There's a tender coming from the regional hospital service. They want driverless pallet trucks for their central stores: pick a pallet up off the floor, run it down the corridors and set it down at the next bay. It needs a tiller too, so that a porter can walk it along by hand when the system is down. Reckon on 80 a year.

It carries 2,000 kg centred 600 mm from the heel of the forks, lifts it at least 100 mm in under 5 seconds, and does 1 m/s or better with that load. It runs on 24 V, one 8-hour shift per charge. Pallets are 1,200 × 1,000 mm to EN 13698-2 with 22 mm bottom boards, loaded up to 1.8 m high, and it mustn't shove an empty one along as it goes in. Corridors and lifts hold us to 2,150 mm long, 1,050 wide, 2,400 high, a turning radius of 2,100 and 850 kg with the battery. The floors are dry concrete with steps of up to 10 mm, and we can't cut into them or stick anything on them. The tender asks for ISO 3691-4, and for wear parts in standard sizes that anyone can supply.

Each truck has to cost us under 30,000 euros in parts and labour. Remember what we are: a sheet-metal and welding shop with some turning. Our mill takes nothing longer than 800 mm, and there's at most 10,000 euros for tooling on the whole job.

**Design reasoning**

**Design decisions**

1. **Where 2,000 kg goes.** I put load wheels under the fork tips, 1,440 mm behind the drive wheel with the forks down. They take 2,000 × 1,020 / 1,440 = 1,417 kg of the payload, and with part of the truck's weight about 7.6 kN per fork. A counterbalanced truck loses: with its axle at the heel, 850 kg centred 420 mm away gives 357 kg·m against the load's 1,200.

2. **Two frames on a parallelogram.** The drive frame stays at its height. The fork frame rises on a welded crank below and two links above, all 209 mm between centres, so the forks stay level. The crank swings equally below and above level, so the fork frame moves only 9 mm lengthwise. The battery sits in the box that joins the forks, which is 220 mm deep to give their webs a hold. Ahead of that box, in the drive frame, it would add its 196 mm and bring the truck to 2,113 mm, and past the limit with the tiller lowered. The price is lifting 220 kg more each time.

3. **One cylinder for both ends.** It raises payload, battery and fork frame together: (2,000 + about 440) × 9.81 = 24 kN. A 50 mm bore gives 27.5 kN at 140 bar; a 45 mm bore would need 150 bar. At 4.3 l/min it rises 36 mm/s, so 120 mm takes 3.3 s. An electric screw would need its own thrust bearing and brake, and the price aim speaks against it.

4. **Pushing the load wheels down.** The crank drives a rod to a wheel lever in each fork. Lowered is the worst position: less the wheel's and lever's own weight, 7.5 kN × 145 / 31 mm = 35 kN in each rod, or 46 kN with the pump at its 160 bar relief. The rod is 40 × 30 mm S355 bar, which buckles at about 170 kN over 1,050 mm; 20 mm square bar would buckle at 25 kN. The 20 mm pivot pins are hardened 42CrMo4. They run in PTFE-lined bushes that need no grease, except at the rod ends and in the load wheels, which have ball bearings.

5. **Forks 60 mm deep.** A 5 mm folded channel alone would see about 400 MPa at the load centre, from bending plus the rod's thrust. Two 10 mm webs inside each fork bring that to about 150 MPa in S355. The same webs carry the lift's pins and hook round the battery box.

6. **Getting over a 22 mm board.** Steel edges would catch it. Acetal skids lead the board at 21° to a nylon roller ahead of the load wheel, and at 10° to another behind it for the way out. The webs clear the floor by 25 mm and dip to 12 mm only round the lever's pin.

7. **A steered wheel whose motor stands still.** A motor that turned with the wheel would flex its power and encoder cables at every bend. This one stands upright on the frame, and only the gearbox swivels.
   - Traction: rolling at 2% of 2,750 kg asks 540 N. The motor gives 5 N m × 28 × 0.9 / 0.115 m = 1.1 kN rated, three times that at peak.
   - Brake: 16 N m × 28 / 0.115 m = 3.9 kN, about 0.6 m of braking from full speed.
   - Steering: turning on the spot asks about 0.6 × 9.9 kN × 21 mm = 125 N m; the drive gives 232 N m rated.
   - Steering brake: once torque is off, friction alone would hold the wheel's angle, so the steering motor has a spring-applied brake. With the braking force at the tread's edge, and the 16 N m that the standing motor passes on, an emergency stop asks 3.9 kN × 42.5 mm + 16 N m = 182 N m. The brake holds 1.3 N m × 215 = 280 N m, and the truck keeps its line.
   - Wheel: a catalogue one, 230 × 85 mm, bolted to the gearbox's flange. A hub of our own would have to go away to be recast each time its tread is worn.
   - Bearing seats must be milled, and the welded frame, about 840 mm high, won't go on our mill. They are in a 360 × 310 mm plate that bolts up from below.

8. **Five wheels on an uneven floor.** Rigid casters could lift the drive wheel at a step. These are sprung, with 15 mm of travel and 900 N of preload. With both carrying that, the drive wheel bears about 1,010 kg laden; its gearbox is rated for 1,120. A bump that lifts both casters puts about 1,200 kg on it for a moment, and full braking with a tall load nearly 1,300, which the gearbox's maker has to accept. Five 2 mm shims over each caster set its height, and one comes out for each 2 mm of tyre wear.

9. **A shift on lead-acid.** 600 W for 8 h is 4.8 kWh, 80% of 24 V × 250 Ah. Lithium would save weight, but the mass limit doesn't need it and the price aim does not favour it. The lid has 240 cm² of vent slots and hinges at one end, so it opens with a load on the forks.

10. **Finding the way, seeing people.** The floor can't be touched, so a navigation laser stands on a gantry and looks out at about 2.1 m, over a raised load of about 1.9 m. Two corner scanners, contact edges on three sides and three stop buttons watch for people. Both scanners hang upside down, which puts their scan planes at about 174 mm; upright, they would look out at about 248 mm, over the 200 mm lying test body of ISO 3691-4. A steel plate under the front strip stands between the two, so that they don't dazzle each other.

11. **A tiller without a linkage.** It turns in two 6205 bearings and an encoder sends the steering command. It stops at ±65°, which is scaled to ±90° at the wheel, to keep the grips clear of the gantry posts. A tilt switch tells whether the arm is in its driving range.

12. **Leads across a moving gap.** The battery cables hang in a slack loop between split clamps, one on each frame, level at half stroke. Sensor leads hang slack between clips. The oil hose runs from the pump to the swinging cylinder.

**Making, at 80 a year**

- Frames, forks, crank, levers and gantry: laser-cut and folded S235 and S355 with sawn bar and tube, MAG welded and powder coated. Pivot bores are reamed in line after welding.
- Pins, bosses, cylinder and tiller column: turned. Pins and ram are ground and hard chromed.
- Drive plate: plasma-cut, then milled. Ring gear and steering pinion: turned, hobbed and hardened.
- Covers: 2 mm DC01, folded and TIG welded.
- Top deck: vacuum-formed ABS on one simple tool.
- Tiller head shells: sintered PA12, because moulds would use up the tooling money.
- Bought: motors, gearboxes, slewing bearing, casters, drive wheel, load wheels, pump, battery, controllers, sensors, bearings, bushes and seals.

**Assembly and service**

1. Pin the crank into the drive frame; fit the casters on their shims.
2. Build the drive unit on its plate, raise it from below and fit eight M12 bolts.
3. Screw in the pump on its plate.
4. Pin levers, rods and cylinder into the fork frame; add rollers and skids.
5. Join the frames and shim the pivots between them.
6. Fit power electrics, tiller, deck and electronics panel.
7. Lower the battery in and fit the lid.
8. Add bumper, scanners, gantry and cover; test under load.

The drive unit comes out downward with the cylinder in place. A flap in the front cover opens to the electronics.

**Check against the brief**

- 2,000 kg at 600 mm: the lift is met on a level floor by calculation; 24 kN asked, 27.5 kN given. The rod ends are bought for 46 kN static; how long they and the welds last at 35 kN a lift has to be worked out. The gearbox's maker has to accept nearly 1,300 kg under full braking on a rating of 1,120, or a stronger gearbox must go in.
- Lift: time met, 3.3 s against 5. Of the 120 mm, 15 go before the forks touch the pallet, which leaves 105 against 100; the forks' sag under load has to be worked out and covered by the longer stroke named below.
- Speed: met, 1.29 m/s at rated motor speed against 1 m/s.
- 24 V: met. Eight hours: to be tested; the sum closes with nothing beyond 80% discharge. The 600 W is an estimate, to be worked out from the stores' runs, and a battery aged to 80% of its capacity would need 250 / 0.8 = 313 Ah when new.
- Size: met, 1,917 × 950 × 2,130 mm against 2,150 × 1,050 × 2,400; with the tiller lowered, the length is about 2,110 mm.
- Turning radius: met, about 1,850 mm from the load axle to the bumper's corner against 2,100.
- Mass: about 750 kg estimated; met against 850, to be weighed.
- Untouched floor: met by the laser. 1.8 m loads: it sees over them, 2.1 m against 1.9 m; whether the truck stays upright with one in a braked bend has to be worked out.
- Manual travel: met as long as the truck's own computer and battery work, and missed when that computer is down, since the tiller steers and drives through it. With the key on manual, it must reach the motor controllers without that computer; which unit then gives them their commands has to be worked out.
- Steps of 10 mm: missed from a standstill with the load, as the load wheels ask 15.2 kN × 27 / 31 = 13 kN at the edge and the drive peaks at 3.3 kN. The truck must back off and take a run; its speed and jolt have to be worked out, also for smaller wheels, then tested, with forks raised; lowered, the rollers clear the floor by only 8 mm, so it must not cross steps that way.
- Pallet entry: missed. Drag at a board's edge is estimated at 0.9 kN, so an empty pallet on a smooth floor may still slide. The fork's top also rises to about 107 mm while the load wheel crosses a board. That is more than a pallet's usual 100 mm opening, so the truck has to lift the pallet a little there. At the tip, 130 mm ahead of the wheel, it is 85 + 22 × 1,570 / 1,440 = 109 mm. The forks' tops must come down by at least 109 − 100 = 9 mm and the load wheels must be a smaller standard size, which costs depth in the webs and asks for a longer stroke. The entry skids need a flatter ramp and the rollers behind them must ride lower, since their 8 mm off the floor leaves the load wheel a step of about 9 mm; both are to be tried against an empty pallet.
- ISO 3691-4: missed. In the forks' direction the path is watched only by the tip and heel sensors, which are no safety devices. This must be solved before the truck can be certified: a third safety scanner, placed so that no pallet blinds it, must watch the forks' path. None of the changes in this list is in the model below yet, and all of them hold up its release.
- Standard wear parts: met for bearings, bushes, seals, rollers, load wheels and the drive wheel. The skids and the tiller's friction ring are our own pieces; whether skids cut from acetal sheet and a ring to our drawing will do is a question for the buyer.
- Cost and tooling: not costed; before release, quotes and hours must be summed against 30,000 euros a truck, tools and jigs against 10,000. Lead-acid, hydraulics, laser-cut weldments and the single forming tool serve them.

design.py (build123d, millimetres) builds the pieces and their assembly, and ends with product, the parts list, where each made piece names the folder of its shop programs. Its other words: bodies: what moves as one, the first standing still; joins: how the copies of a body hold; joints: a tree, each at 0 in the pose drawn; stops: copies that meet at the end of a range; loops: pins that close a linkage; couples: gears, screws, belts and cables; rolls: how it runs on the floor; springs: their two ends; cables: drawn only; order: each copy with the way it comes from, and how far; show: about six seconds of the product at work; along: threaded on before the wire is fixed; carries: the load of its use; yearly: how many are made in a year; spec: the ratings, loads, sizes and flows of such a product; drives: what moves each axis; tools: tool points with their payload; unit: two parts of one bought reducer or screw. Part 1 of 6:

FILE: design.py
"""Autonomous pallet truck: 2,000 kg, 24 V, with a tiller for manual travel.

x runs across the truck, the forks point to +y from their heel at y = 0, and the floor is z = 0.
Side plates and links are drawn in the truck's own y and z, about x = 0.
"""
import math
from functools import cache

from build123d import *


X, Y, Z = Vector(1, 0, 0), Vector(0, 1, 0), Vector(0, 0, 1)
SIDES = (-1, 1)
CUT = Mode.SUBTRACT
CLEAR = {3: 3.4, 4: 4.5, 5: 5.5, 6: 6.6, 8: 9, 10: 11, 12: 13.5}  # clearance holes
PITCH = {3: 0.5, 4: 0.7, 5: 0.8, 6: 1, 8: 1.25, 10: 1.5, 12: 1.75}
CLINCH_D = 5.4  # hole for an M4 clinch nut
POST_THREAD = (5, 12, 4.2, 16)  # M5 blind: size, depth, drill, drilled depth
SMALL_WAY_D, LARGE_WAY_D, DECK_WAY_D = 14, 24, 32  # holes for cable bushes
CLIP_HOLE_D, CLIP_H = 4.8, 4  # push-in cable clips, and how far from the wall they hold a lead
PRESS = 0.02  # by which the seats of bearings' outer rings are under size
WELD_PLAY = 0.2  # of a tube or spigot in the hole that it is welded into

# Forks, for the 1200 x 1000 pallet of EN 13698-2
FORK_X, FORK_W, FORK_L = 250, 180, 1150
FORK_TOP, FORK_BOTTOM, FORK_T, FORK_R = 85, 25, 5, 10
FORK_TAPER_Y, FORK_WALL_END, NOSE_BOTTOM = 990, 1045, 37
NOSE_Y = FORK_L - FORK_W / 2
OPENING_W, SLOT_Y, SLOT_L, WHEEL_OPENING_Y = 124, 938, 60, 998
WEB_T, WEB_IN, HEEL_L = 10, 75, 60
TIP_SENSOR_Z, PALLET_SENSOR_Z, SENSOR_RECESS = 65, 105, 2
BELLY_Z, BELLY_FLAT, BELLY_RAMP = 12, 20, 65  # only round the lever's pin do the webs reach below the fork's walls
# A skid and a roller on each side of the load wheel lead the fork over the pallet's bottom boards, which are 22 thick and 100 wide or more
ROLLER_D, ROLLER_ROOM, ENTRY_ROLLER, EXIT_ROLLER, ENTRY_ROLLER_W = 40, 2, (1088, 28), (925, 28), 40
AXLE_D, AXLE_HOLE_D, AXLE_GROOVE_D, AXLE_GROOVE_W, AXLE_CLIP_T = 12, 12.3, 11.5, 1.1, 1  # circlips and grooves to DIN 471
BRACKET_T, BRACKET_TOP, BRACKET_IN = 8, 58, ENTRY_ROLLER_W / 2 + ROLLER_ROOM
SKID_T, SKID_BOTTOM, ENTRY_SKID_TOP, EXIT_SKID_TOP, SKID_HEAD_HOLE_D = 12, 10, 48, 56, 13
ENTRY_SKID_Y, ENTRY_SKID_SCREWS = (1100, 1139), [(1109, 30), (1124, 30)]
SKID_SLEEVE_D, SKID_SLEEVE_GRIP = 9, 0.15  # steel sleeves keep the screws' preload off the acetal
EXIT_SKID_Y, EXIT_SKID_SCREWS = (745, 830, 848), [(765, 46), (820, 46)]
FORK_CLIPS, FORK_CLIP_Z = (-50, 210, 470, 730), 62

# Lift linkage, as (y, z) with the forks lowered
STROKE = 120
CRANK_PIVOT, CRANK_PIN, CRANK_ROD, CRANK_TUBE = (-350, 164), (-150, 104), (-187, 62), (-235, 129)
LEVER_PIVOT, LEVER_ROD, LOAD_AXLE = (875, 28), (863, 59), (1020, 41)
LEVER_HOOK_Y, LEVER_HOOK_R, LEVER_MOUTH = 862, 10, 18  # the cheek's hook ahead of its boss, and the opening under the boss
LINK_PIN = (-182, 660)
LINK_PIVOT = tuple(p + a - b for p, a, b in zip(LINK_PIN, CRANK_PIVOT, CRANK_PIN))
PLATE_T, CHEEK_T, CYLINDER_LUG_T = 12, 10, 10
PIN_D, PIN_PLAY, PIN_HEAD_D, PIN_HEAD_H = 20, 0.04, 32, 4
LOCK_D, LOCK_L, LOCK_R = 3, 8, 13  # a spring pin through each pin's head keeps it from turning in its plates
LOCK_UP, LOCK_DOWN, LOCK_FORWARD, LOCK_ASLANT = 90, 270, 180, 250  # the side of the pin on which it stands
CLIP_T, GROOVE_W, CLIP_LAND, END_PLAY = 1.2, 1.3, 1.7, 0.5  # circlips and grooves to DIN 471
SHIM_D, SHIM_BORE, SHIM_T, THIN_SHIM_T = 28, 20.1, 2, 1.5  # shim rings to DIN 988, chosen thicker or thinner to suit the frames as welded
SIDE_ROOM = SHIM_T + END_PLAY  # between one weldment and the next, on each side of a pivot
BUSH_D, BUSH_GRIP, BUSH_FLANGE_D, BUSH_FLANGE_T = 23, 0.04, 30, 1.5  # wrapped bushes to ISO 3547, lined with PTFE, which need no grease
BUSH_L, SHORT_BUSH_L, EYE_BUSH_L = 21.5, 11.5, 30
BOSS_D, CRANK_BOSS_D, CRANK_TUBE_D, CRANK_TUBE_WALL = 32, 40, 50, 5
CHEEK_IN, CRANK_IN, LUG_IN, CYLINDER_LUG_IN, LINK_IN = 57, 20, 41, 25, 352
CRANK_TUBE_X = FORK_X + CRANK_IN + PLATE_T + 8
ROD_BAR, ROD_START, ROD_THREAD = (40, 30), 58, 20
ROD_TAPPING, ROD_SEAT = (ROD_THREAD, 34, 18.5, 42), 9  # M20 x 1.5; the rod's other end stops this far from its head's centre
ROD_RELIEF = (26, 18)  # a scallop clears the lever's boss at full lift: its centre below the rod, and short of the head's
ROD_CENTRES = math.dist(CRANK_ROD, LEVER_ROD)
ROD_SLOPE = math.degrees(math.atan2(LEVER_ROD[1] - CRANK_ROD[1], LEVER_ROD[0] - CRANK_ROD[0]))
LOAD_WHEEL_D, LOAD_WHEEL_W = 82, 110

# Battery box and lid
BODY_X, SIDE_T = 386, 8
INNER_X = BODY_X - SIDE_T
BOX_BOTTOM, BOX_TOP, BOX_FRONT, BOX_SIDE_FRONT, BOX_FLOOR = 35, 845, -220, -250, 200
BOX_FRONT_T, BOX_FLOOR_T, SPINE_T, SPINE_X, SPINE_Z, RIB_DEPTH, RIB_TOP = 8, 8, 12, 80, (275, 705), 31, 680
LIFTING_HOLE, INSPECTION_HOLE = (-182, 782), (-190, 148)
BATTERY, BATTERY_SOCKET = (650, 196, 627), (-185, 70)  # the socket's mouth: its x, and its height over the cells
BATTERY_Y = (BOX_FRONT + BOX_FRONT_T - SIDE_T) / 2
BATTERY_PLAY, BATTERY_STOP_H, BATTERY_STOPS = 3, 95, [(-95, 440), (-140, 690)]  # each stop's rear face and lower edge
LEAD_CLAMP, LEAD_CLAMP_COVER_T, CLAMP_PAD_T = (30, 36, 27), 1.5, 10  # twin clamp to DIN 3015-3, size 1: along the leads, across them, high
BATTERY_LEAD_D, BATTERY_LEAD_PITCH, BATTERY_LEAD_X = 12, 20, CLAMP_PAD_T + LEAD_CLAMP[2] / 2 - INNER_X
FRAME_CLAMP_AT = (-285, 417)  # as (y, z)
BOX_CLAMP_AT = (-107, FRAME_CLAMP_AT[1] - STROKE / 2)  # the leads hang level at half stroke
LID_TOP, LID_FRONT, THIN_T = 942, BOX_FRONT, 2
LID_HINGE_PITCH, HINGE_T, HINGE_HOLES, DOUBLER_T, DOUBLER_H = 140, 6, (12, 13), 5, 40
LID_VENT, LID_VENT_TOP, LID_VENT_PITCH, LID_PULL_AT, LID_PULL = (80, 11), 926, (88, 18), (-315, 895), (100, 36)
STAY_FOOT, STAY_TOP, STAY_LUG_R, STAY_SPACER_L, STAY_SHOULDER = (342, 855), (190, 925), 11, 5, 12  # the lid's gas spring, as (x, z)

# Drive frame
FRAME_REAR, FRAME_FRONT, FRAME_R = -258, -590, 130
SKIRT_BOTTOM, SKIRT_TOP, CHEEK_FRONT, SHOULDER_Z = 40, 360, -450, 815
CORNER = (BODY_X - FRAME_R, FRAME_FRONT + FRAME_R)
BULKHEAD_T, BULKHEAD_X = 5, (50, 328)
BRIDGE_TOP, BRIDGE_T = 808, 6
CROSS_BEAM_T, CROSS_BEAM_DEPTH, CROSS_BEAM_KNEE = 8, (110, 40), 150  # its depth in the middle and at the ends
GAP_GUARD, GAP_GUARD_Y, GAP_GUARD_ANGLE = (3, 40), -267, 8
SLOT_GUARD_T, SLOT_GUARD_X, SLOT_GUARD_TOP, SLOT_LIP_T, SLOT_LIP_TIP = 3, INNER_X - 4, 856, 2, 872
LIFT_WAY_X, LIFT_WAY_DEPTH, LIFT_WAY_TOP, RIB_WAY_X = 68, 60, 842, 120  # the cylinder's lugs, the spine and the ribs rise to no nearer than 25 from any edge over them (ISO 13854)
CASTER_TUBE = (60, 4, 8)
CASTER_AT, CASTER_TOP, CASTER_D, CASTER_TRAIL = (258, -478), 175, 125, 35
CASTER_SHIMS, CASTER_SHIM_T = 5, 2  # one comes out for each 2 that the drive tyre wears, down to half its tread
CASTER_SEAT_Z = CASTER_TOP + CASTER_SHIMS * CASTER_SHIM_T
CASTER_PLATE, CASTER_BOLTS = (135, 110), [(i * 52.5, j * 40) for i in SIDES for j in SIDES]
CASTER_PIVOT, CASTER_SWING = (-40, CASTER_D / 2 - CASTER_TOP), (0, 11.5)  # the spring holds the swing arm on its stop, from which the wheel can rise 15
CASTER_SPRING_D, CASTER_SPRING_Y, CASTER_SPRING_Z = 32, (-88, -36), -62

# Drive unit
STEER_Y, MOUNT_Z, DRIVE_PLATE = -420, 337.5, (360, 310, 15)
FLOOR_TOP = MOUNT_Z + PLATE_T
DRIVE_BOLTS = [(i * 162.5, j * 137.5) for i in (-1, 0, 1) for j in (-1, 0, 1) if i or j]
WHEEL_D, WHEEL_W, HUB_D, HUB_RIM_D, HUB_PILOT_D, HUB_WEB, HUB_BOLT_R = 230, 85, 190, 166, 50, (10, 25), 40
AXLE_Z = WHEEL_D / 2
MODULE, RING_TEETH, PINION_TEETH, BACKLASH = 2, 123, 20, 0.15
RING_Z, RING_H, PINION_H, PINION_BORE, KEY_W, KEY_L, KEYWAY_DEPTH, KEYWAY_R = 277, 20, 35, 18, 6, 32, 2.8, 0.5
PINION_ANGLE, MESH_R = 205, MODULE * (RING_TEETH + PINION_TEETH) / 2
SLEW_D, SLEW_RECESS, SLEW_H, PILOT_D, SLEW_OUTER_R, SLEW_INNER_R = 230, 2, 22, 110, 104, 74
SLEW_TOP = MOUNT_Z - DRIVE_PLATE[2] + SLEW_RECESS
MOTOR_BOLT_R, REDUCER_PILOT_D, REDUCER_FLANGE_D, REDUCER_BOLT_R = 72.5, 50, 104, 46
COUNTERSHAFT_X, HELICAL_RATIO, BEVEL_RATIO, STEER_REDUCTION = 72, 3.5, 8, 35
MOTOR_SHAFT_L, MOTOR_SHAFT_THREAD, INPUT_SCREW_SEAT = 48, 19, 251  # the shaft's end is tapped M8, to DIN 332 form D
STEER_STOP_R, STEER_STOP_ANGLE, ZERO_SWITCH_X, ZERO_SWITCH_GAP = 136, 115, 136, 1.5

# Lift cylinder, heights from its lower pin
LUG_H, CYLINDER_CENTRES = 38, 280
CYLINDER_Y, CYLINDER_Z = BOX_FRONT - SPINE_T - LUG_H, FLOOR_TOP + LUG_H
BORE_D, RAM_D, BARREL_D, EYE_R = 50, 45, 70, 22
BORE_FLOOR, PISTON_BOTTOM, PISTON_TOP, BARREL_TOP, GLAND_H, GLAND_BOLT_R = 45, 62, 89, 224, 15, 30
RAM_ROD_D, PISTON_D, RELIEF_D, RELIEF_TOP = RAM_D - 0.06, BORE_D - 0.5, BORE_D + 1, 59
SEAL_GROOVE, GUIDE_GROOVE = (40, 65, 73), (47, 76, 86)  # diameter, from, to
LUG_BORE, WIPER_D, LEAK_Z, LEAK_SEAT, LEAK_SPOT_D, LEAK_THREAD = PIN_D + WELD_PLAY, 51, 206, 34, 12, 5
PORT_Z, PORT_SEAT, PORT_SPOT_D, PORT_WAY_D, PORT_THREAD, PORT_BOSS_L = 54, 32, 23, 8, 14, 14  # M14 x 1.5 port, ISO 9974
PORT_FACE = PORT_SEAT + PORT_BOSS_L

# Cover, flap and top deck
COVER_X, COVER_FRONT, COVER_FACE_X, COVER_BOTTOM, COVER_R = 390, -725, 260, 340, 4
COVER_TAPER_Y, COVER_FACET = -500, (377, -598)  # where each side begins to draw in, and where it meets its facet
COVER_REAR_EDGE = [(-437, COVER_BOTTOM), (-385, 415), (-362, 650), (-342, SHOULDER_Z)]
CROWN_X, CROWN_TOP = 162, 887
FLAP_X, FLAP_Z, FLAP_GAP, FLAP_HINGE_X = 212, (614, 790), 1.5, 127
LOUVRE_Z, LOUVRE_PITCH, LOUVRE_L, PULL_Z, PULL_HOLES = 641, 22, 385, 732, 45
SOCKET_Z, SOCKET_SLOT, BUZZER_Z, PANEL_HOLE_D = 473, (48, 135), 845, 22.5
COVER_SCREWS = [(-130, SOCKET_Z), (130, SOCKET_Z), (0, 355)]
VENT_Z, VENT_PITCH, VENT_SIZE, LAMP_Z = (597, 756), 20, (7, 46), 673
LAMP_SCREWS = [(-28, 6), (28, -12)]
DECK_FRONT, DECK_BROW, DECK_NOSE, DECK_TOP, DECK_CROWN, DECK_WALL, DECK_EDGE_R, DECK_GAP = -583, -548, -600, 885, 900, 3.5, 18, 0.5
DECK_REAR = FRAME_REAR - 3  # clear of the slot guard
DECK_SCREWS = [(-65, -567), (65, -567), (-320, -305), (320, -305)]
STOP_AT, KEY_AT, DECK_CABLE_AT, DECK_HOLE_D = (205, -485), (210, -400), (-55, -497), 124
BRIDGE_CABLE_AT = (-10, DECK_CABLE_AT[1])

# Bumper, front strip and corner scanners
BUMPER_X, BUMPER_FRONT, BUMPER_REAR, BUMPER_TOP, BUMPER_BOTTOM, BUMPER_T = 405, -697, -245, 118, 72, 3
BUMPER_SLOT, EDGE_W, EDGE_SCREW_Z = (215, -627), 70, 90
EDGE_SCREWS_X, EDGE_SCREWS_Y = (-330, 0, 330), (-300, -620)
EDGE_LEAD, EDGE_LINK = (195, -562), (370, -665)  # where the edges' cables run
EDGE_WAY_X = 150  # their lead enters the frame clear of the far caster's sweep
LUG_BAR, BUMPER_REST_Y, BUMPER_REST_H = (12, 20), -270, 30
STRIP_Z, STRIP_X, STRIP_T, STRIP_SCREW, SPACER_L = (195, 278), (370, 295), 5, (157, 218), 57
SHELF_TOP, SHELF_REACH, SHELF_T, GUARD_Z, GUARD_HOLE_X = 235, 165, 5, 211, 28
GUARD_SPAN, GUARD_W, GUARD_REACH, GUARD_T, SCANNER_REACH, SCANNER_HOLE_X = (-39, 66), 86, 106, 4, 65, 22

# Gantry
POST_W, POST_WALL, POST_R, POST_Y, POST_BOTTOM, FOOT_T = 40, 3, 5, -303, 365, 6
POST_X = BODY_X + FOOT_T + POST_W / 2
FOOT_BOLTS = [(y, z) for y in (-272, -340) for z in (370, 620)]
FOOT_Y, FOOT_Z, FOOT_LEDGE = (-355, -260), (338, 645), (16, 5)
RAIL_Z, RAIL_W, HOOP_X, HOOP_H, HOOP_D, HOOP_R = 985, 12, 150, 30, 8, 12
POST_TIES, RAIL_TIES, TIE_W, TIE_T = (1113, 1260, 1810), (-260, -170), 4.8, 1.2
GANTRY_CABLE_D, GANTRY_CABLE_PITCH = 8, 9
POST_STOP_Z, POST_STOP_D, POST_WAY_Z = 1300, 16, 500  # a stop button at hand height (ISO 13850) behind each post, and its lead's way into the frame
GANTRY_Z, HOOD_TOP, HOOD_X, HOOD_Y, BEAM_T = 1880, 2010, 442, 65, 5
HOOD_SCREW_X, HOOD_SCREW_Z, HOOD_MID, BEACON_X = 300, 1901, 1955, 330
BEAM_WAY_X = -POST_X + POST_W / 2 + 18
LASER_SCREWS = [(i * 35, j * 35) for i in SIDES for j in SIDES]
SCREEN_SCREWS = [(-60, 0), (60, 0)]

# Tiller; the arm's points are (y, z) from its tilt pin
HOUSING_Z, HOUSING_D, HOUSING_BORE, HOUSING_BOLT_R = (804, 885), 80, 46, 46
SWIVEL_RANGE = 65  # leaves the grips over 25 clear of the posts (ISO 13854); the encoder's angle is scaled to 90 of steering
SWIVEL_STOP_R, SWIVEL_STOP_T, SWIVEL_STOP_THREAD, STOP_LUG_H = 33, 10, (6, 13, 5, 17), 18  # M6 blind
FRICTION_RING, DOWEL_D, DOWEL_SEAT = (47, 23.6, 12), 8, 7.97
BEARING_W, COLUMN_BOTTOM, COLUMN_BORE = 15, 770, SMALL_WAY_D
COLUMN_D, COLUMN_GROOVE_D, COLUMN_CLIP_Z = 24.98, 23.9, HOUSING_Z[0] - 0.2  # it slides into its bearings by hand
ENCODER_HUB_Z, HUB_SCREW_Z = COLUMN_BOTTOM - 1, 4
TURRET_TOP, TURRET_D, TURRET_T, TILT_Z = 915, 120, 10, 970
ARM_W, ARM_T, ARM_FRONT, ARM_BACK = 70, 4, ((-45, 50), (-25, 255)), ((48, -27), (25, 255))
YOKE_TOE, YOKE_TOE_DROP = (-60, -50), 40  # its tip and its root, and its top under the tilt pin; the lowered head clears the cover at any swivel
YOKE_IN, SPRING_FOOT, SPRING_TOP, SPRING_EXTENDED, SPRING_STROKE = 17, (-24, -22), (0, 215), 240, 80
ARM_SPACER_L, ARM_SPACER_BORE = ARM_W / 2 - ARM_T - 5 - END_PLAY, DOWEL_D + 0.5
TILT_SWITCH_R, TILT_SWITCH_ANGLE, TILT_WINDOW_D, TILT_WINDOW_ANGLES = 26, 60, 18, (62, -26)
TILT_RANGE = round(math.degrees(math.atan2(ARM_FRONT[0][1], -ARM_FRONT[0][0]) + math.asin(YOKE_TOE_DROP / math.hypot(*ARM_FRONT[0]))), 1)
HEAD_LEAN, HEAD_PLATE_T, HEAD_WALL, HEAD_WAY_Y, GRIP_D = 22, 8, 3, 8, 40
SHELL_SCREW_SEAT = HEAD_PLATE_T / 2 + 6
HEAD_ORIGIN = (ARM_FRONT[1][0], ARM_FRONT[1][1] + HEAD_PLATE_T / 2)
POD_ROWS = [(0, -4, 152, 48), (60, 0, 146, 46), (110, 16, 124, 38), (150, 34, 96, 26), (166, 46, 76, 15)]  # x, from, to, depth
SPINE_ROWS = [(30, 52, 44), (140, 46, 42), (200, 35, 33), (258, 32, 29)]  # height, half width, depth
GRIP_PATH = [(20, 198), (70, 196), (135, 181), (187, 150), (196, 108), (174, 68), (125, 44)]
THROTTLE_AT, WING_IN, WING_W, BUTTON_AT, BUTTON_TRAVEL = 240, 35, 26, 263, 4
FRONT_SHELL_SCREWS, REAR_SHELL_SCREWS, WING_SCREWS = [(-17, 45), (17, 160)], [(17, 45), (-17, 160)], [(-112, 52), (112, 52)]
THROTTLE_SCREWS, HEAD_KEYS, KEY_BOSS_H = [(-10, 190), (10, 190)], [(-78, 88, 43), (78, 88, 43), (0, 110, 49)], 14

# Electrics: the middle (x, z) of each unit and its width, height and depth
PANEL_T, PANEL_X, PANEL_Z, PANEL_WINDOW, PANEL_WINDOW_SHAPE = 5, 255, (305, 790), (145, 545), ((190, 80), 15)
PANEL_FACE, BULKHEAD_FACE = FRAME_FRONT - PANEL_T, FRAME_REAR - BULKHEAD_T
PANEL_SCREWS = [(s * 200, z) for s in SIDES for z in (320, 770)]
COMPUTER, SAFETY_CONTROLLER, RADIO = ((-140, 685), (210, 130, 60)), ((70, 685), (190, 110, 75)), ((212, 680), (80, 100, 50))
CONVERTER, GANTRY_TERMINALS = ((-170, 395), (140, 70, 45)), ((-200, 0), (110, 60, 30))
TRACTION_CONTROLLER, STEERING_CONTROLLER = ((-243, 705), (160, 160, 75)), ((-106, 715), (110, 140, 55))
POWER_TERMINALS, FUSE_BLOCK, CONTACTOR = ((-265, 420), (90, 60, 50)), ((-150, 420), (80, 40, 50)), ((-150, 515), (100, 60, 60))
PRECHARGE = ((-290, 540), (70, 50, 24))
BULKHEAD_UNITS = (TRACTION_CONTROLLER, STEERING_CONTROLLER, POWER_TERMINALS, FUSE_BLOCK, CONTACTOR, PRECHARGE)
MAIN_FUSE = ((BATTERY_LEAD_X, 790), (100, 36, 32))  # upright in the battery box
HORN_AT, PUMP_AT, PUMP_BOLT_X, PUMP_PLATE = (125, 690), (250, 545), 41, (152, 64, 6)
PUMP_PLATE_SCREWS = [(i * 67, j * 22) for i in SIDES for j in SIDES]
SLACK_X, SLACK_Z, PALLET_LEAD_Z = (-310, 110, 310), (230, 470), 520  # clips hold the fork frame's three sensor leads at both ends of their slack
STROKE_SWITCHES, STROKE_SWITCH_GAP = [(68, 372), (68, 730)], 1.5  # each sees the lift spine at one end of the stroke
BOARD_AT, BOARD_SIZE, BOARD_HOLES, STANDOFF_H = (140, 395), (132, 86, 1.6), (61, 38), 8
BOARD_OUTPUTS, BOARD_SUPPLY_X, BOARD_INPUT_X = (-44, -22, 0, 22, 44), -46, 22  # its sockets along the upper and the lower edge
SOCKET_SCREWS = [(0, SOCKET_Z + s * 45) for s in SIDES]


# Sketches and features that many pieces share

def polar(radius, angle):
    return radius * math.cos(math.radians(angle)), radius * math.sin(math.radians(angle))


def circle_of(radius, count, start=0):
    return [polar(radius, start + k * 360 / count) for k in range(count)]


def mirrored(half):
    """A symmetric outline from the corners of its +x half."""
    return [*half, *[(-c[0], *c[1:]) for c in reversed(half)]]


def outline(plane, corners):
    """A polygon; a third number rounds that corner."""
    with BuildSketch(plane) as sketch:
        Polygon(*[c[:2] for c in corners], align=None)
        for corner in corners:
            if len(corner) > 2:
                fillet(sketch.vertices().sort_by_distance((*corner[:2], 0))[0], corner[2])
    return sketch.sketch


def hull(plane, circles):
    """The outline stretched round circles (u, v, radius), listed anticlockwise."""
    tangents = []
    for (u0, v0, r0), (u1, v1, r1) in zip(circles, [*circles[1:], circles[0]]):
        angle = math.degrees(math.atan2(v1 - v0, u1 - u0) - math.acos((r0 - r1) / math.hypot(u1 - u0, v1 - v0)))
        tangents += [Vector(u0, v0) + Vector(polar(r0, angle)), Vector(u1, v1) + Vector(polar(r1, angle))]
    with BuildSketch(plane) as sketch:
        Polygon(*[(p.X, p.Y) for p in tangents], align=None)
        for u, v, radius in circles:
            with Locations((u, v)):
                Circle(radius)
    return sketch.sketch


def beside(line, distance):
    """The line that runs at a distance to the right of another."""
    ways = [(Vector(b) - Vector(a)).normalized() for a, b in zip(line, line[1:])]
    normals = [Vector(w.Y, -w.X) for w in ways]
    points = [Vector(p) + (a + b) * (distance / (1 + a.dot(b))) for p, a, b in zip(line, [normals[0], *normals], [*normals, normals[-1]])]
    return [(p.X, p.Y) for p in points]


def folded(plane, line, thickness, radius):
    """The section of a folded sheet that lies to the right of a line, with that inside radius."""
    other = beside(line, thickness)
    near, far = [line[0]], [other[0]]
    for a, b, c, twin in zip(line, line[1:], line[2:], other[1:]):
        turns_right = (Vector(b) - Vector(a)).cross(Vector(c) - Vector(b)).Z < 0
        near.append((*b, radius + thickness * turns_right))
        far.append((*twin, radius + thickness * (not turns_right)))
    return outline(plane, [*near, line[-1], other[-1], *reversed(far)])


def spin(profile):
    """Revolves a profile of (radius, z) about z."""
    revolve(outline(Plane.XZ, profile), Axis.Z)


def block(x, y, z, mode=Mode.ADD):
    """A box between two values of each coordinate."""
    with Locations((sum(x) / 2, sum(y) / 2, sum(z) / 2)):
        Box(*(abs(b - a) for a, b in (x, y, z)), mode=mode)


def rounds(plane, d, points, span, mode=Mode.ADD):
    """Cylinders square to a plane, between two heights above it."""
    with Locations(*[plane.location * Pos(u, v, sum(span) / 2) for u, v in points]):
        Cylinder(d / 2, abs(span[1] - span[0]), mode=mode)


def holes(plane, d, points, span=(-60, 60)):
    rounds(plane, d, points, span, CUT)


def bores(plane, d, points, length):
    """Reamed holes that go up from a plane through a wall, with a lead-in of 0.5 at both ends."""
    holes(plane, d, points, (0, length))
    for height, radii in ((0.25, (d / 2 + 0.5, d / 2)), (length - 0.25, (d / 2, d / 2 + 0.5))):
        with Locations(*[plane.location * Pos(u, v, height) for u, v in points]):
            Cone(*radii, 0.5, mode=CUT)


def blind_holes(plane, points, d, depth, drill_d, drill_depth):
    """Tapped holes that go down from a plane, each ending in its drill's point."""
    holes(plane, d, points, (0, -depth))
    holes(plane, drill_d, points, (0, -drill_depth))
    with Locations(*[plane.location * Pos(u, v, -drill_depth) for u, v in points]):
        Cone(0, drill_d / 2, 0.3 * drill_d, align=(Align.CENTER, Align.CENTER, Align.MAX), mode=CUT)


def windows(plane, size, radius, points, depth=30):
    """Openings with round corners through a sheet that lies in the plane."""
    with BuildSketch(plane) as sketch:
        with Locations(*points):
            if 2 * radius < min(size):
                RectangleRounded(*size, radius)
            else:
                SlotOverall(max(size), min(size), rotation=90 * (size[1] > size[0]))
    extrude(sketch.sketch, depth, both=True, mode=CUT)


def tray(x, y, z, thickness):
    """A box folded from one sheet, open below, with a relief at each corner."""
    bend, drop = 2 * thickness, z[1] - 3 * thickness
    extrude(folded(Plane.YZ.offset(x[0] + bend + thickness), [(y[0], z[0]), (y[0], z[1]), (y[1], z[1]), (y[1], z[0])], thickness, thickness), x[1] - x[0] - 2 * (bend + thickness))
    extrude(folded(Plane.XZ.offset(-y[1] + bend + thickness), [(x[0], z[0]), (x[0], z[1]), (x[1], z[1]), (x[1], z[0])], thickness, thickness), y[1] - y[0] - 2 * (bend + thickness))
    for face, way in zip(y, (1, -1)):
        block(x, (face, face + way * thickness), (z[0], drop))
    for face, way in zip(x, (1, -1)):
        block((face, face + way * thickness), (y[0] + thickness + 0.5, y[1] - thickness - 0.5), (z[0], drop))
    for face_x, way_x in zip(x, (1, -1)):
        for face_y, way_y in zip(y, (1, -1)):
            block((face_x, face_x + way_x * 3 * thickness), (face_y, face_y + way_y * 3 * thickness), (drop, z[1]), CUT)


def gear_section(teeth):
    """Involute teeth of 20 degrees, the first on +x."""
    pitch_r = MODULE * teeth / 2
    base_r, root_r, tip_r = pitch_r * math.cos(math.radians(20)), pitch_r - 1.25 * MODULE, pitch_r + MODULE

    def involute(r):
        pressure = math.acos(min(base_r / r, 1))
        return math.tan(pressure) - pressure

    def half_angle(r):
        return math.degrees((math.pi * MODULE / 2 - BACKLASH) / (2 * pitch_r) + involute(pitch_r) - involute(r))

    low_r = max(base_r, root_r)
    with BuildSketch() as sketch:
        with BuildLine():
            for k in range(teeth):
                middle, following = k * 360 / teeth, (k + 1) * 360 / teeth
                for side in SIDES:
                    ThreePointArc(*[polar(r, middle + side * half_angle(r)) for r in (low_r, (low_r + tip_r) / 2, tip_r)])
                    if low_r > root_r:
                        Line(*[polar(r, middle + side * half_angle(low_r)) for r in (root_r, low_r)])
                Line(*[polar(tip_r, middle + side * half_angle(tip_r)) for side in SIDES])
                Line(polar(root_r, middle + half_angle(low_r)), polar(root_r, following - half_angle(low_r)))
        make_face()
    return sketch.sketch


def unit_holes(unit):
    """The two fixing holes of an electrical unit, in the plane of its panel."""
    (x, z), (width, _, _) = unit
    return [(x + s * (width / 2 - 6), z) for s in SIDES]


def hinge_holes(x, z, side, middle=0):
    """The holes under one leaf of each of two hinges."""
    return [(middle + s * x + k * HINGE_HOLES[0], z + side * HINGE_HOLES[1]) for s in SIDES for k in SIDES]


def lock_at(pin, angle):
    """Where the spring pin stands that keeps a pin from turning."""
    return tuple(a + b for a, b in zip(pin, polar(LOCK_R, angle)))


def facet(side):
    """The outer face of the cover's angled corner, with its first axis toward +x."""
    rear, front = Vector(side * COVER_FACET[0], COVER_FACET[1]), Vector(side * COVER_FACE_X, COVER_FRONT)
    along = (front - rear).normalized() * -side
    return Plane((rear + front) / 2, x_dir=along, z_dir=along.cross(Z))


def on_facet(side, points, z):
    """Points given toward the front and upward, on that facet; the row stands 6 behind the facet's middle."""
    return [(-side * (u - 6), z + v, *radius) for u, v, *radius in points]


# Fork frame

def make_fork():
    half, under = FORK_W / 2, FORK_TOP - FORK_T
    with BuildPart() as part:
        extrude(folded(Plane.XZ, [(-half, FORK_BOTTOM), (-half, FORK_TOP), (half, FORK_TOP), (half, FORK_BOTTOM)], FORK_T, FORK_R), -FORK_WALL_END)
        with BuildSketch(Plane.XY.offset(under)):
            Polygon(*mirrored([(half - FORK_T - FORK_R, FORK_WALL_END), (half - FORK_T - FORK_R, FORK_WALL_END + 6), (half - 3, FORK_WALL_END + 6), (half - 3, NOSE_Y)]), align=None)
            with BuildLine():
                nose = CenterArc((0, NOSE_Y), half - 3, 0, 180)
                Line(nose @ 1, nose @ 0)
            make_face()
        extrude(amount=FORK_T)
        extrude(outline(Plane.YZ, [(FORK_TAPER_Y, FORK_BOTTOM), (FORK_WALL_END, FORK_BOTTOM), (FORK_WALL_END, NOSE_BOTTOM)]), half, both=True, mode=CUT)
        holes(Plane.YZ, PIN_HEAD_D + 4, [LEVER_PIVOT], (-half, half))
        holes(Plane.YZ, SKID_HEAD_HOLE_D, EXIT_SKID_SCREWS, (-half, half))
        windows(Plane.XY.offset(FORK_TOP), (OPENING_W, SLOT_L), 8, [(0, SLOT_Y)], FORK_T)
        opening = mirrored([(OPENING_W / 2, WHEEL_OPENING_Y, 8), (OPENING_W / 2, NOSE_Y + OPENING_W / 2, 55)])
        extrude(outline(Plane.XY.offset(under), opening), FORK_T, mode=CUT)
    return part.part


def make_nose_band():
    half = FORK_W / 2
    with BuildPart() as part:
        with BuildSketch(Plane.XY.offset(NOSE_BOTTOM)):
            with Locations((0, NOSE_Y - half)):
                SlotCenterToCenter(2 * half, FORK_W, rotation=90)
                SlotCenterToCenter(2 * half, FORK_W - 2 * FORK_T, rotation=90, mode=CUT)
            with Locations((0, FORK_WALL_END)):
                Rectangle(FORK_W, 2 * FORK_W, align=(Align.CENTER, Align.MAX), mode=CUT)
        extrude(amount=FORK_TOP - FORK_T - NOSE_BOTTOM)
        holes(Plane.XZ, 12, [(0, TIP_SENSOR_Z)], (-FORK_L, -NOSE_Y))
    return part.part


def make_fork_web():
    """Stiffens the fork's wall, carries the crank pin, the lever pin and an exit skid, and hooks round the box's front"""
    top, pivot, reach = FORK_TOP - FORK_T - FORK_R, LEVER_PIVOT[0], BELLY_FLAT + BELLY_RAMP
    hook = [(BOX_FRONT, BOX_FLOOR), (BOX_FRONT, BOX_FLOOR + 40), (BOX_FRONT - 14, BOX_FLOOR + 40, 5), (BOX_FRONT - 14, BOX_FLOOR - 10)]
    belly = [(pivot - reach, FORK_BOTTOM, 100), (pivot - BELLY_FLAT, BELLY_Z, 50), (pivot + BELLY_FLAT, BELLY_Z, 50), (pivot + reach, FORK_BOTTOM, 100)]
    nose = [(FORK_TAPER_Y, FORK_BOTTOM), (FORK_WALL_END, NOSE_BOTTOM), (NOSE_Y, NOSE_BOTTOM), (NOSE_Y, top)]
    with BuildPart() as part:
        extrude(outline(Plane.YZ, [*hook, (-182, 150), (-182, 82, 30), (-70, FORK_BOTTOM), *belly, *nose, (-SIDE_T, top), (-SIDE_T, BOX_FLOOR)]), WEB_T)
        bores(Plane.YZ, PIN_D, [CRANK_PIN, LEVER_PIVOT], WEB_T)
        holes(Plane.YZ, LOCK_D, [lock_at(pin, LOCK_UP) for pin in (CRANK_PIN, LEVER_PIVOT)])
        holes(Plane.YZ, CLIP_HOLE_D, [(y, FORK_CLIP_Z) for y in FORK_CLIPS])
        holes(Plane.YZ, CLEAR[6], EXIT_SKID_SCREWS)
    return part.part


def make_nose_bracket():
    """Two of them carry the entry roller and its skids; its toe locates it under the nose band"""
    (y, z), toe = ENTRY_ROLLER, FORK_L - FORK_T
    band = NOSE_Y + math.sqrt((FORK_W / 2 - FORK_T) ** 2 - (BRACKET_IN + BRACKET_T) ** 2)
    corners = [(y - 13, z - 14, 12), (toe - 21, z - 6), (toe, z + 2), (toe, NOSE_BOTTOM), (band, NOSE_BOTTOM), (band, BRACKET_TOP), (y + 22, BRACKET_TOP, 8), (y - 13, z + 10, 12)]
    with BuildPart() as part:
        extrude(outline(Plane.YZ, corners), BRACKET_T)
        holes(Plane.YZ, AXLE_HOLE_D, [ENTRY_ROLLER])
        holes(Plane.YZ, 6, ENTRY_SKID_SCREWS)
    return part.part


def make_entry_skid():
    """Slides up a pallet's bottom board at 21 degrees and leaves the entry roller a step of 2"""
    (heel, tip), under = ENTRY_SKID_Y, NOSE_BOTTOM - 1
    with BuildPart() as part:
        extrude(outline(Plane.YZ, [(heel, SKID_BOTTOM), (tip, FORK_BOTTOM, 3), (tip, under), (tip - 7, under), (tip - 7, ENTRY_SKID_TOP, 3), (heel, ENTRY_SKID_TOP, 3)]), SKID_T)
        holes(Plane.YZ, SKID_SLEEVE_D, ENTRY_SKID_SCREWS)
    return part.part


def make_exit_skid():
    """Leads a bottom board under the web's belly at 10 degrees, and on to the exit roller"""
    tip, flat, heel = EXIT_SKID_Y
    with BuildPart() as part:
        extrude(outline(Plane.YZ, [(tip, FORK_BOTTOM, 3), (flat, SKID_BOTTOM, 50), (heel, SKID_BOTTOM, 3), (heel, EXIT_SKID_TOP, 20), (tip, EXIT_SKID_TOP, 3)]), SKID_T)
        holes(Plane.YZ, 6, EXIT_SKID_SCREWS)
    return part.part


ENTRY_AXLE_GRIP, EXIT_AXLE_GRIP = 2 * (BRACKET_IN + BRACKET_T), 2 * (CHEEK_IN + CHEEK_T)


def make_axle(grip):
    """Bright bar with a circlip's groove at each end"""
    r, groove, near = AXLE_D / 2, AXLE_GROOVE_D / 2, grip / 2 + END_PLAY
    far, end = near + AXLE_GROOVE_W, near + AXLE_GROOVE_W + CLIP_LAND
    half = [(r, near), (groove, near), (groove, far), (r, far), (r, end - 0.5), (r - 0.5, end), (0, end)]
    with BuildPart() as part:
        spin([*[(radius, -z) for radius, z in reversed(half)], *half])
    return part.part


def make_entry_axle():
    return make_axle(ENTRY_AXLE_GRIP)


def make_exit_axle():
    return make_axle(EXIT_AXLE_GRIP)


def make_heel_plate():
    """Leads the force in the fork's top through the box's back into the webs"""
    with BuildPart() as part:
        block((-WEB_IN, WEB_IN), (0, -HEEL_L), (0, WEB_T))
    return part.part


def box_side():
    extrude(outline(Plane.YZ, [(0, BOX_BOTTOM), (0, BOX_TOP), (BOX_SIDE_FRONT, BOX_TOP, 10), (BOX_SIDE_FRONT, BOX_BOTTOM, 20)]), SIDE_T)
    holes(Plane.YZ, 30, [LIFTING_HOLE])
    holes(Plane.YZ, 24, [INSPECTION_HOLE])
    holes(Plane.YZ, PIN_D + WELD_PLAY, [LINK_PIN])


def make_near_box_side():
    with BuildPart() as part:
        box_side()
    return part.part


def make_far_box_side():
    """Carries the lid's hinges, and lets the line reamer in to the webs"""
    with BuildPart() as part:
        box_side()
        holes(Plane.YZ, 4, hinge_holes(LID_HINGE_PITCH / 2, BOX_TOP, -1, LID_FRONT / 2))
        holes(Plane.YZ, LARGE_WAY_D, [CRANK_PIN])
    return part.part


MAIN_FUSE_SCREWS = [(MAIN_FUSE[0][0], MAIN_FUSE[0][1] + x) for x, _ in unit_holes(((0, 0), MAIN_FUSE[1]))]


def make_box_back():
    with BuildPart() as part:
        block((-INNER_X, INNER_X), (0, -SIDE_T), (BOX_BOTTOM, BOX_TOP))
        for side in SIDES:
            block((side * (FORK_X - WEB_IN - WEB_T), side * (FORK_X + WEB_IN + WEB_T)), (0, -SIDE_T), (BOX_BOTTOM, FORK_TOP - FORK_T), CUT)
        holes(Plane.XZ, 12, [(0, PALLET_SENSOR_Z)])  # M12 x 1
        holes(Plane.XZ, 5, MAIN_FUSE_SCREWS)
    return part.part


def make_box_front():
    """Notched for the upper links and the battery cables"""
    notches = [corner for low, high in ((270, 470), (615, 705)) for corner in ((INNER_X, low), (BULKHEAD_X[1], low, 8), (BULKHEAD_X[1], high, 8), (INNER_X, high))]
    with BuildPart() as part:
        extrude(outline(Plane.XZ, mirrored([(INNER_X, BOX_FLOOR), *notches, (INNER_X, BOX_TOP)])), -BOX_FRONT_T)
        holes(Plane.XZ, CLIP_HOLE_D, [(x, SLACK_Z[0]) for x in SLACK_X])
    return part.part


def make_box_floor():
    """Its upturned ends locate the battery"""
    half = BATTERY[0] / 2 + 10 + BOX_FLOOR_T
    with BuildPart() as part:
        extrude(folded(Plane.XZ.offset(SIDE_T), [(half, BOX_FLOOR + 60), (half, BOX_FLOOR), (-half, BOX_FLOOR), (-half, BOX_FLOOR + 60)], BOX_FLOOR_T, 10), -BOX_FRONT - BOX_FRONT_T - SIDE_T)
    return part.part


def make_battery_stop():
    """Reaches from the box's side to the battery, with a lead-in on top"""
    reach = INNER_X - BATTERY[0] / 2 - BATTERY_PLAY
    with BuildPart() as part:
        extrude(outline(Plane.XZ, [(0, 0), (reach, 0, 3), (reach, BATTERY_STOP_H - 25), (reach - 12, BATTERY_STOP_H, 3), (0, BATTERY_STOP_H)]), PLATE_T / 2, both=True)
    return part.part


def make_clamp_pad():
    """Welded to each frame's near side, it takes the screw of a clamp for the battery's leads"""
    with BuildPart() as part:
        with BuildSketch():
            RectangleRounded(*LEAD_CLAMP[:2], 3)
        extrude(amount=CLAMP_PAD_T)
        holes(Plane.XY, 6, [(0, 0)])
    return part.part


def make_lift_spine():
    """Spreads the cylinder's push into the box"""
    with BuildPart() as part:
        extrude(outline(Plane.XZ, mirrored([(SPINE_X, z, 10) for z in SPINE_Z])), SPINE_T)
    return part.part


def make_lift_rib():
    """Stiffens the box's front beside the spine"""
    with BuildPart() as part:
        extrude(outline(Plane.YZ, [(0, BOX_FLOOR), (0, RIB_TOP), (-SPINE_T, RIB_TOP), (-RIB_DEPTH, RIB_TOP - 50), (-RIB_DEPTH, 260), (-RIB_DEPTH / 2, BOX_FLOOR)]), PLATE_T)
    return part.part


LID_HINGE_HOLES = hinge_holes(LID_HINGE_PITCH / 2, BOX_TOP, 1, LID_FRONT / 2)


def make_battery_lid():
    """Hinged at its far end, so that it opens with a load on the forks; 240 cm2 of slots in its back let the charging gas out (EN 62485-3)"""
    across, down = LID_VENT_PITCH
    with BuildPart() as part:
        tray((-BODY_X, BODY_X), (LID_FRONT, 0), (BOX_TOP, LID_TOP), THIN_T)
        holes(Plane.YZ.offset(BODY_X), CLEAR[4], LID_HINGE_HOLES, (-5, 5))
        windows(Plane.XZ, LID_VENT, LID_VENT[1] / 2, [(-LID_PULL_AT[0] - i * across, LID_VENT_TOP - j * down) for i in range(7) for j in range(4)], 5)
        windows(Plane.XZ, LID_PULL, 6, [LID_PULL_AT], 5)
    return part.part


def make_hinge_doubler():
    """Welded to the lid's end wall and to both long walls, it leads the gas spring's push from the hinges into them"""
    with BuildPart() as part:
        block((0, -DOUBLER_T), (LID_FRONT + THIN_T, -THIN_T), (BOX_TOP + THIN_T, BOX_TOP + THIN_T + DOUBLER_H))
        holes(Plane.YZ, 4, LID_HINGE_HOLES)
    return part.part


def make_stay_foot():
    """Stands behind the box's front, beside the battery, and takes the lid's gas spring"""
    with BuildPart() as part:
        extrude(hull(Plane.XZ, [(0, 0, STAY_LUG_R), (0, -40, STAY_LUG_R)]), -BOX_FRONT_T)
        holes(Plane.XZ, 6, [(0, 0)])
    return part.part


def make_stay_lug():
    """Hangs under the lid's roof and takes its gas spring"""
    roof = LID_TOP - THIN_T - STAY_TOP[1]
    with BuildPart() as part:
        extrude(hull(Plane.XZ, [(0, 0, STAY_LUG_R), (45, roof - 3, 3), (-45, roof - 3, 3)]), -BOX_FRONT_T)
        holes(Plane.XZ, 6, [(0, 0)])
    return part.part


# Lift linkage

def boss_length(gap):
    return 2 * (gap - SIDE_ROOM - BUSH_FLANGE_T)


def make_boss(gap, d=BOSS_D):
    """A tube for two bushes; it lies between plates that stand this far from its middle."""
    half = boss_length(gap) / 2
    with BuildPart() as part:
        spin([(BUSH_D / 2 + 0.5, -half), (d / 2, -half), (d / 2, half), (BUSH_D / 2 + 0.5, half), (BUSH_D / 2, half - 0.5), (BUSH_D / 2, 0.5 - half)])
    return part.part


def make_crank_boss():
    return make_boss(WEB_IN, CRANK_BOSS_D)


def make_long_boss():
    return make_boss(WEB_IN)


def make_rod_head():
    return make_boss(CHEEK_IN)


def make_short_boss():
    return make_boss(LUG_IN)


def clip_end(d, at):
    """The profile of a shaft's lower end, from the axis up to a circlip groove that ends at this height."""
    groove, end = d / 2 - 0.5, at - GROOVE_W - CLIP_LAND
    return [(0, end), (d / 2 - 1, end), (d / 2, end + 1), (d / 2, at - GROOVE_W), (groove, at - GROOVE_W), (groove, at), (d / 2, at)]


def make_pin(grip):
    d = PIN_D - PIN_PLAY
    with BuildPart() as part:
        spin([*clip_end(d, -grip - THIN_SHIM_T - END_PLAY), (d / 2, 0), (PIN_HEAD_D / 2, 0), (PIN_HEAD_D / 2, PIN_HEAD_H - 0.5), (PIN_HEAD_D / 2 - 0.5, PIN_HEAD_H), (0, PIN_HEAD_H)])
        holes(Plane.XY, CLEAR[LOCK_D], [(LOCK_R, 0)], (0, PIN_HEAD_H))
    return part.part


WEB_GRIP, CHEEK_GRIP, CYLINDER_GRIP = 2 * (WEB_IN + WEB_T), 2 * (CHEEK_IN + CHEEK_T), 2 * (CYLINDER_LUG_IN + CYLINDER_LUG_T)
LUG_GRIP, CRANK_GRIP = (2 * (inner + PLATE_T) for inner in (LUG_IN, CRANK_IN))
STUD_SHOULDER, STUD_GROOVE = INNER_X - LINK_IN - PLATE_T - BUSH_FLANGE_T - SIDE_ROOM, INNER_X - LINK_IN + SIDE_ROOM


def make_web_pin():
    return make_pin(WEB_GRIP)


def make_lever_pin():
    return make_pin(CHEEK_GRIP)


def make_crank_pin():
    return make_pin(LUG_GRIP)


def make_rod_pin():
    return make_pin(CRANK_GRIP)


def make_clevis_pin():
    return make_pin(CYLINDER_GRIP)


def make_link_stud():
    d = PIN_D - PIN_PLAY
    with BuildPart() as part:
        spin([*clip_end(d, -STUD_GROOVE), (d / 2, -STUD_SHOULDER), (BOSS_D / 2 - 1, -STUD_SHOULDER), (BOSS_D / 2 - 1, 0),
              (PIN_D / 2, 0), (PIN_D / 2, SIDE_T - 1), (PIN_D / 2 - 1, SIDE_T), (0, SIDE_T)])
    return part.part

def make_upper_link():
    with BuildPart() as part:
        extrude(hull(Plane.YZ, [(*LINK_PIVOT, 24), (*LINK_PIN, 24)]), PLATE_T)
        bores(Plane.YZ, BUSH_D, [LINK_PIVOT, LINK_PIN], PLATE_T)
    return part.part


def make_crank_plate():
    with BuildPart() as part:
        extrude(hull(Plane.YZ, [(*CRANK_PIVOT, 26), (*CRANK_ROD, 24), (*CRANK_PIN, 29), (*CRANK_TUBE, 40)]), PLATE_T)
        holes(Plane.YZ, BOSS_D + WELD_PLAY, [CRANK_PIVOT])
        holes(Plane.YZ, CRANK_BOSS_D + WELD_PLAY, [CRANK_PIN])
        holes(Plane.YZ, CRANK_TUBE_D + WELD_PLAY, [CRANK_TUBE])
        bores(Plane.YZ, PIN_D, [CRANK_ROD], PLATE_T)
        holes(Plane.YZ, LOCK_D, [lock_at(CRANK_ROD, LOCK_UP)])
    return part.part


def make_crank_tube():
    span = (-CRANK_TUBE_X, CRANK_TUBE_X)
    with BuildPart() as part:
        rounds(Plane.XY, CRANK_TUBE_D, [(0, 0)], span)
        holes(Plane.XY, CRANK_TUBE_D - 2 * CRANK_TUBE_WALL, [(0, 0)], span)
    return part.part


ROD_COPES = [(0, ROD_CENTRES), (ROD_RELIEF[0], ROD_CENTRES - ROD_RELIEF[1])]


def make_push_rod():
    """From the rod end's centre along z; tapped M20 x 1.5 at one end, coped to its head at the other."""
    with BuildPart() as part:
        with BuildSketch(Plane.XY.offset(ROD_START)):
            Rectangle(*ROD_BAR)
        extrude(amount=ROD_CENTRES - ROD_SEAT - ROD_START)
        holes(Plane.YZ, BOSS_D, ROD_COPES)
        blind_holes(Plane((0, 0, ROD_START), z_dir=-Z), [(0, 0)], *ROD_TAPPING)
    return part.part


def make_lever_cheek():
    """Hooks round the side of the lever's boss that the pin presses on, and hangs no lower than the boss"""
    (y, z), hook = LEVER_PIVOT, (LEVER_HOOK_Y, BELLY_Z + LEVER_HOOK_R, LEVER_HOOK_R)
    with BuildPart() as part:
        extrude(hull(Plane.YZ, [hook, (*LEVER_PIVOT, BOSS_D / 2), (*EXIT_ROLLER, 14), (*LOAD_AXLE, 21), (*LEVER_ROD, BOSS_D / 2)]), CHEEK_T)
        block((0, CHEEK_T), (y - LEVER_MOUTH / 2, y + LEVER_MOUTH / 2), (0, z), CUT)
        holes(Plane.YZ, BOSS_D + WELD_PLAY, [LEVER_PIVOT])
        holes(Plane.YZ, AXLE_HOLE_D, [EXIT_ROLLER])
        bores(Plane.YZ, PIN_D, [LEVER_ROD, LOAD_AXLE], CHEEK_T)
        holes(Plane.YZ, LOCK_D, [lock_at(LEVER_ROD, LOCK_ASLANT), lock_at(LOAD_AXLE, LOCK_FORWARD)])
    return part.part


def make_cylinder_lug():
    with BuildPart() as part:
        extrude(hull(Plane.YZ, [(-29, 3, 3), (29, 3, 3), (0, LUG_H, EYE_R - 1)]), CYLINDER_LUG_T)
        bores(Plane.YZ, LUG_BORE, [(0, LUG_H)], CYLINDER_LUG_T)
        holes(Plane.YZ, LOCK_D, [lock_at((0, LUG_H), LOCK_DOWN)])
    return part.part


GLAND_BOLTS = circle_of(GLAND_BOLT_R, 6)


def make_cylinder_barrel():
    """The hone runs out in the relief at the bore's floor; the room over the piston breathes and drains to the tank by the leak port."""
    eye, outer, bore, relief = RAM_D / 2, BARREL_D / 2, BORE_D / 2, RELIEF_D / 2
    with BuildPart() as part:
        spin([(0, -EYE_R), (eye - 2, -EYE_R), (eye, 2 - EYE_R), (eye, 25), (outer - 1, 25), (outer, 26), (outer, BARREL_TOP),
              (bore + 0.7, BARREL_TOP), (bore, BARREL_TOP - 2), (bore, RELIEF_TOP + 2), (relief, RELIEF_TOP), (relief, BORE_FLOOR), (0, BORE_FLOOR)])
        holes(Plane.YZ, BUSH_D, [(0, 0)])
        for z, way, spot, seat in ((PORT_Z, PORT_WAY_D, PORT_SPOT_D, PORT_SEAT), (LEAK_Z, LEAK_THREAD, LEAK_SPOT_D, LEAK_SEAT)):
            holes(Plane.XZ, way, [(0, z)], (20, outer))
            holes(Plane.XZ, spot, [(0, z)], (seat, outer))
        blind_holes(Plane.XY.offset(BARREL_TOP), GLAND_BOLTS, *POST_THREAD)
    return part.part


def make_port_boss():
    return make_sleeve(PORT_SPOT_D - 1, PORT_THREAD, PORT_BOSS_L)


def make_cylinder_ram():
    """Its piston carries a lip seal and a guide strip, and does not touch the bore itself."""
    rod, piston, top = RAM_ROD_D / 2, PISTON_D / 2, CYLINDER_CENTRES + EYE_R
    grooves = [corner for d, low, high in (SEAL_GROOVE, GUIDE_GROOVE) for corner in ((piston, low), (d / 2, low), (d / 2, high), (piston, high))]
    with BuildPart() as part:
        spin([(0, BORE_FLOOR), (14, BORE_FLOOR), (15, BORE_FLOOR + 1), (15, PISTON_BOTTOM), (piston - 1, PISTON_BOTTOM), (piston, PISTON_BOTTOM + 1), *grooves,
              (piston, PISTON_TOP), (rod, PISTON_TOP), (rod, top - 3), (rod - 1.5, top), (0, top)])
        holes(Plane.YZ, BUSH_D, [(0, CYLINDER_CENTRES)])
    return part.part


def make_cylinder_gland():
    """Its spigot guides the ram and ends the stroke."""
    bore, spigot, low = RAM_D / 2 + 0.01, BORE_D / 2 - 0.02, PISTON_TOP + STROKE - BARREL_TOP
    with BuildPart() as part:
        spin([(bore, low + 0.4), (bore + 0.4, low), (spigot - 0.4, low), (spigot, low + 0.4), (spigot, 0), (BARREL_D / 2, 0), (BARREL_D / 2, GLAND_H),
              (WIPER_D / 2, GLAND_H), (WIPER_D / 2, GLAND_H - 5), (bore, GLAND_H - 5)])
        holes(Plane.XY, CLEAR[5], GLAND_BOLTS)
    return part.part


# Drive frame

HOUSING_BOLTS = circle_of(HOUSING_BOLT_R, 4, 45)


def make_frame_shell():
    with BuildPart() as part:
        line = [(BODY_X, FRAME_REAR), (BODY_X, FRAME_FRONT), (-BODY_X, FRAME_FRONT), (-BODY_X, FRAME_REAR)]
        extrude(folded(Plane.XY.offset(SKIRT_BOTTOM), line, SIDE_T, FRAME_R - SIDE_T), SHOULDER_Z - SKIRT_BOTTOM)
        extrude(outline(Plane.YZ, [(CHEEK_FRONT, SHOULDER_Z), (CHEEK_FRONT, SKIRT_TOP, 8), (FRAME_FRONT, SKIRT_TOP), (FRAME_FRONT, SHOULDER_Z)]), BODY_X, both=True, mode=CUT)
        holes(Plane.YZ, 8, FOOT_BOLTS, (-BODY_X, BODY_X))
        holes(Plane.YZ, PIN_D + WELD_PLAY, [LINK_PIVOT], (-BODY_X, BODY_X))
        holes(Plane.YZ, LARGE_WAY_D, [CRANK_PIVOT], (0, BODY_X))  # lets the line reamer in to the crank lugs
        holes(Plane.YZ, SMALL_WAY_D, [(POST_Y, POST_WAY_Z)], (-BODY_X, BODY_X))
        holes(Plane.XZ.offset(-FRAME_FRONT), 8, mirrored([STRIP_SCREW]))
        holes(Plane.XZ.offset(-FRAME_FRONT), SMALL_WAY_D, [(EDGE_WAY_X, EDGE_SCREW_Z)])
        holes(Plane.XZ.offset(-FRAME_FRONT), 6, [p for p in PANEL_SCREWS if p[1] < SKIRT_TOP])
    return part.part


def make_frame_floor():
    """The drive plate bolts up against it"""
    pinion_x, pinion_y = polar(MESH_R, PINION_ANGLE)
    with BuildPart() as part:
        extrude(outline(Plane.XY, mirrored([(INNER_X, FRAME_FRONT + SIDE_T, FRAME_R - SIDE_T), (INNER_X, FRAME_REAR), (60, FRAME_REAR), (44, BOX_FRONT - SPINE_T - 4)])), PLATE_T)
        holes(Plane.XY, 228, [(0, STEER_Y)])
        holes(Plane.XY, SMALL_WAY_D, [EDGE_LEAD])
        holes(Plane.XY, REDUCER_FLANGE_D + 8, [(pinion_x, STEER_Y + pinion_y)])
        windows(Plane.XY, (64, 24), 12, [(ZERO_SWITCH_X - 21, STEER_Y)])
        holes(Plane.XY, 12, [(x, STEER_Y + y) for x, y in DRIVE_BOLTS])
    return part.part


def make_cross_beam():
    """Carries the cylinder's push out to the crank lugs and the shell, under the floor's rear edge"""
    middle, end = CROSS_BEAM_DEPTH
    with BuildPart() as part:
        extrude(outline(Plane.XZ, mirrored([(INNER_X, 0), (INNER_X, -end), (CROSS_BEAM_KNEE, -middle, 100)])), -CROSS_BEAM_T)
    return part.part


def make_gap_guard():
    """Laps behind the battery box's side, and shuts the gap between the two frames to fingers all through the stroke"""
    thickness, width = GAP_GUARD
    low, high, top = MOUNT_Z - CROSS_BEAM_DEPTH[1] - 8, FLOOR_TOP + 4, BRIDGE_TOP - BRIDGE_T - 2
    with BuildPart() as part:
        extrude(outline(Plane.YZ, [(0, SKIRT_BOTTOM), (width, SKIRT_BOTTOM, 5), (width, top, 5), (0, top), (0, high), (14, high, 3), (14, low, 3), (0, low)]), thickness / 2, both=True)
    return part.part


def make_slot_guard():
    """Stands on the bridge's rear edge and carries the lip that shuts the slot between deck and battery box"""
    foot = BRIDGE_TOP - BRIDGE_T
    with BuildPart() as part:
        extrude(outline(Plane.XZ, mirrored([(RIB_WAY_X, LIFT_WAY_TOP, 5), (RIB_WAY_X, foot), (SLOT_GUARD_X, foot), (SLOT_GUARD_X, SLOT_GUARD_TOP)])), -SLOT_GUARD_T)
    return part.part


def bulkhead(side):
    (inner, outer), top = BULKHEAD_X, BRIDGE_TOP - BRIDGE_T
    corners = [(inner, FLOOR_TOP), (outer, FLOOR_TOP), (outer, top), (LIFT_WAY_X, top), (LIFT_WAY_X, top - 30), (inner, top - 48)]
    extrude(outline(Plane.XZ, [(side * x, z) for x, z in corners]), BULKHEAD_T, dir=-Y)
    holes(Plane.XZ, CLIP_HOLE_D, [(x, SLACK_Z[1]) for x in SLACK_X if side * x > 0])


def make_controller_bulkhead():
    """Carries the power electrics; the battery's leads pass beside it"""
    with BuildPart() as part:
        bulkhead(-1)
        windows(Plane.XZ, (150, PIN_HEAD_D + 6), 8, [(-BULKHEAD_X[0], CYLINDER_Z)])  # the way in for the cylinder's lower pin
        holes(Plane.XZ, 5, [p for unit in BULKHEAD_UNITS for p in unit_holes(unit)])
    return part.part
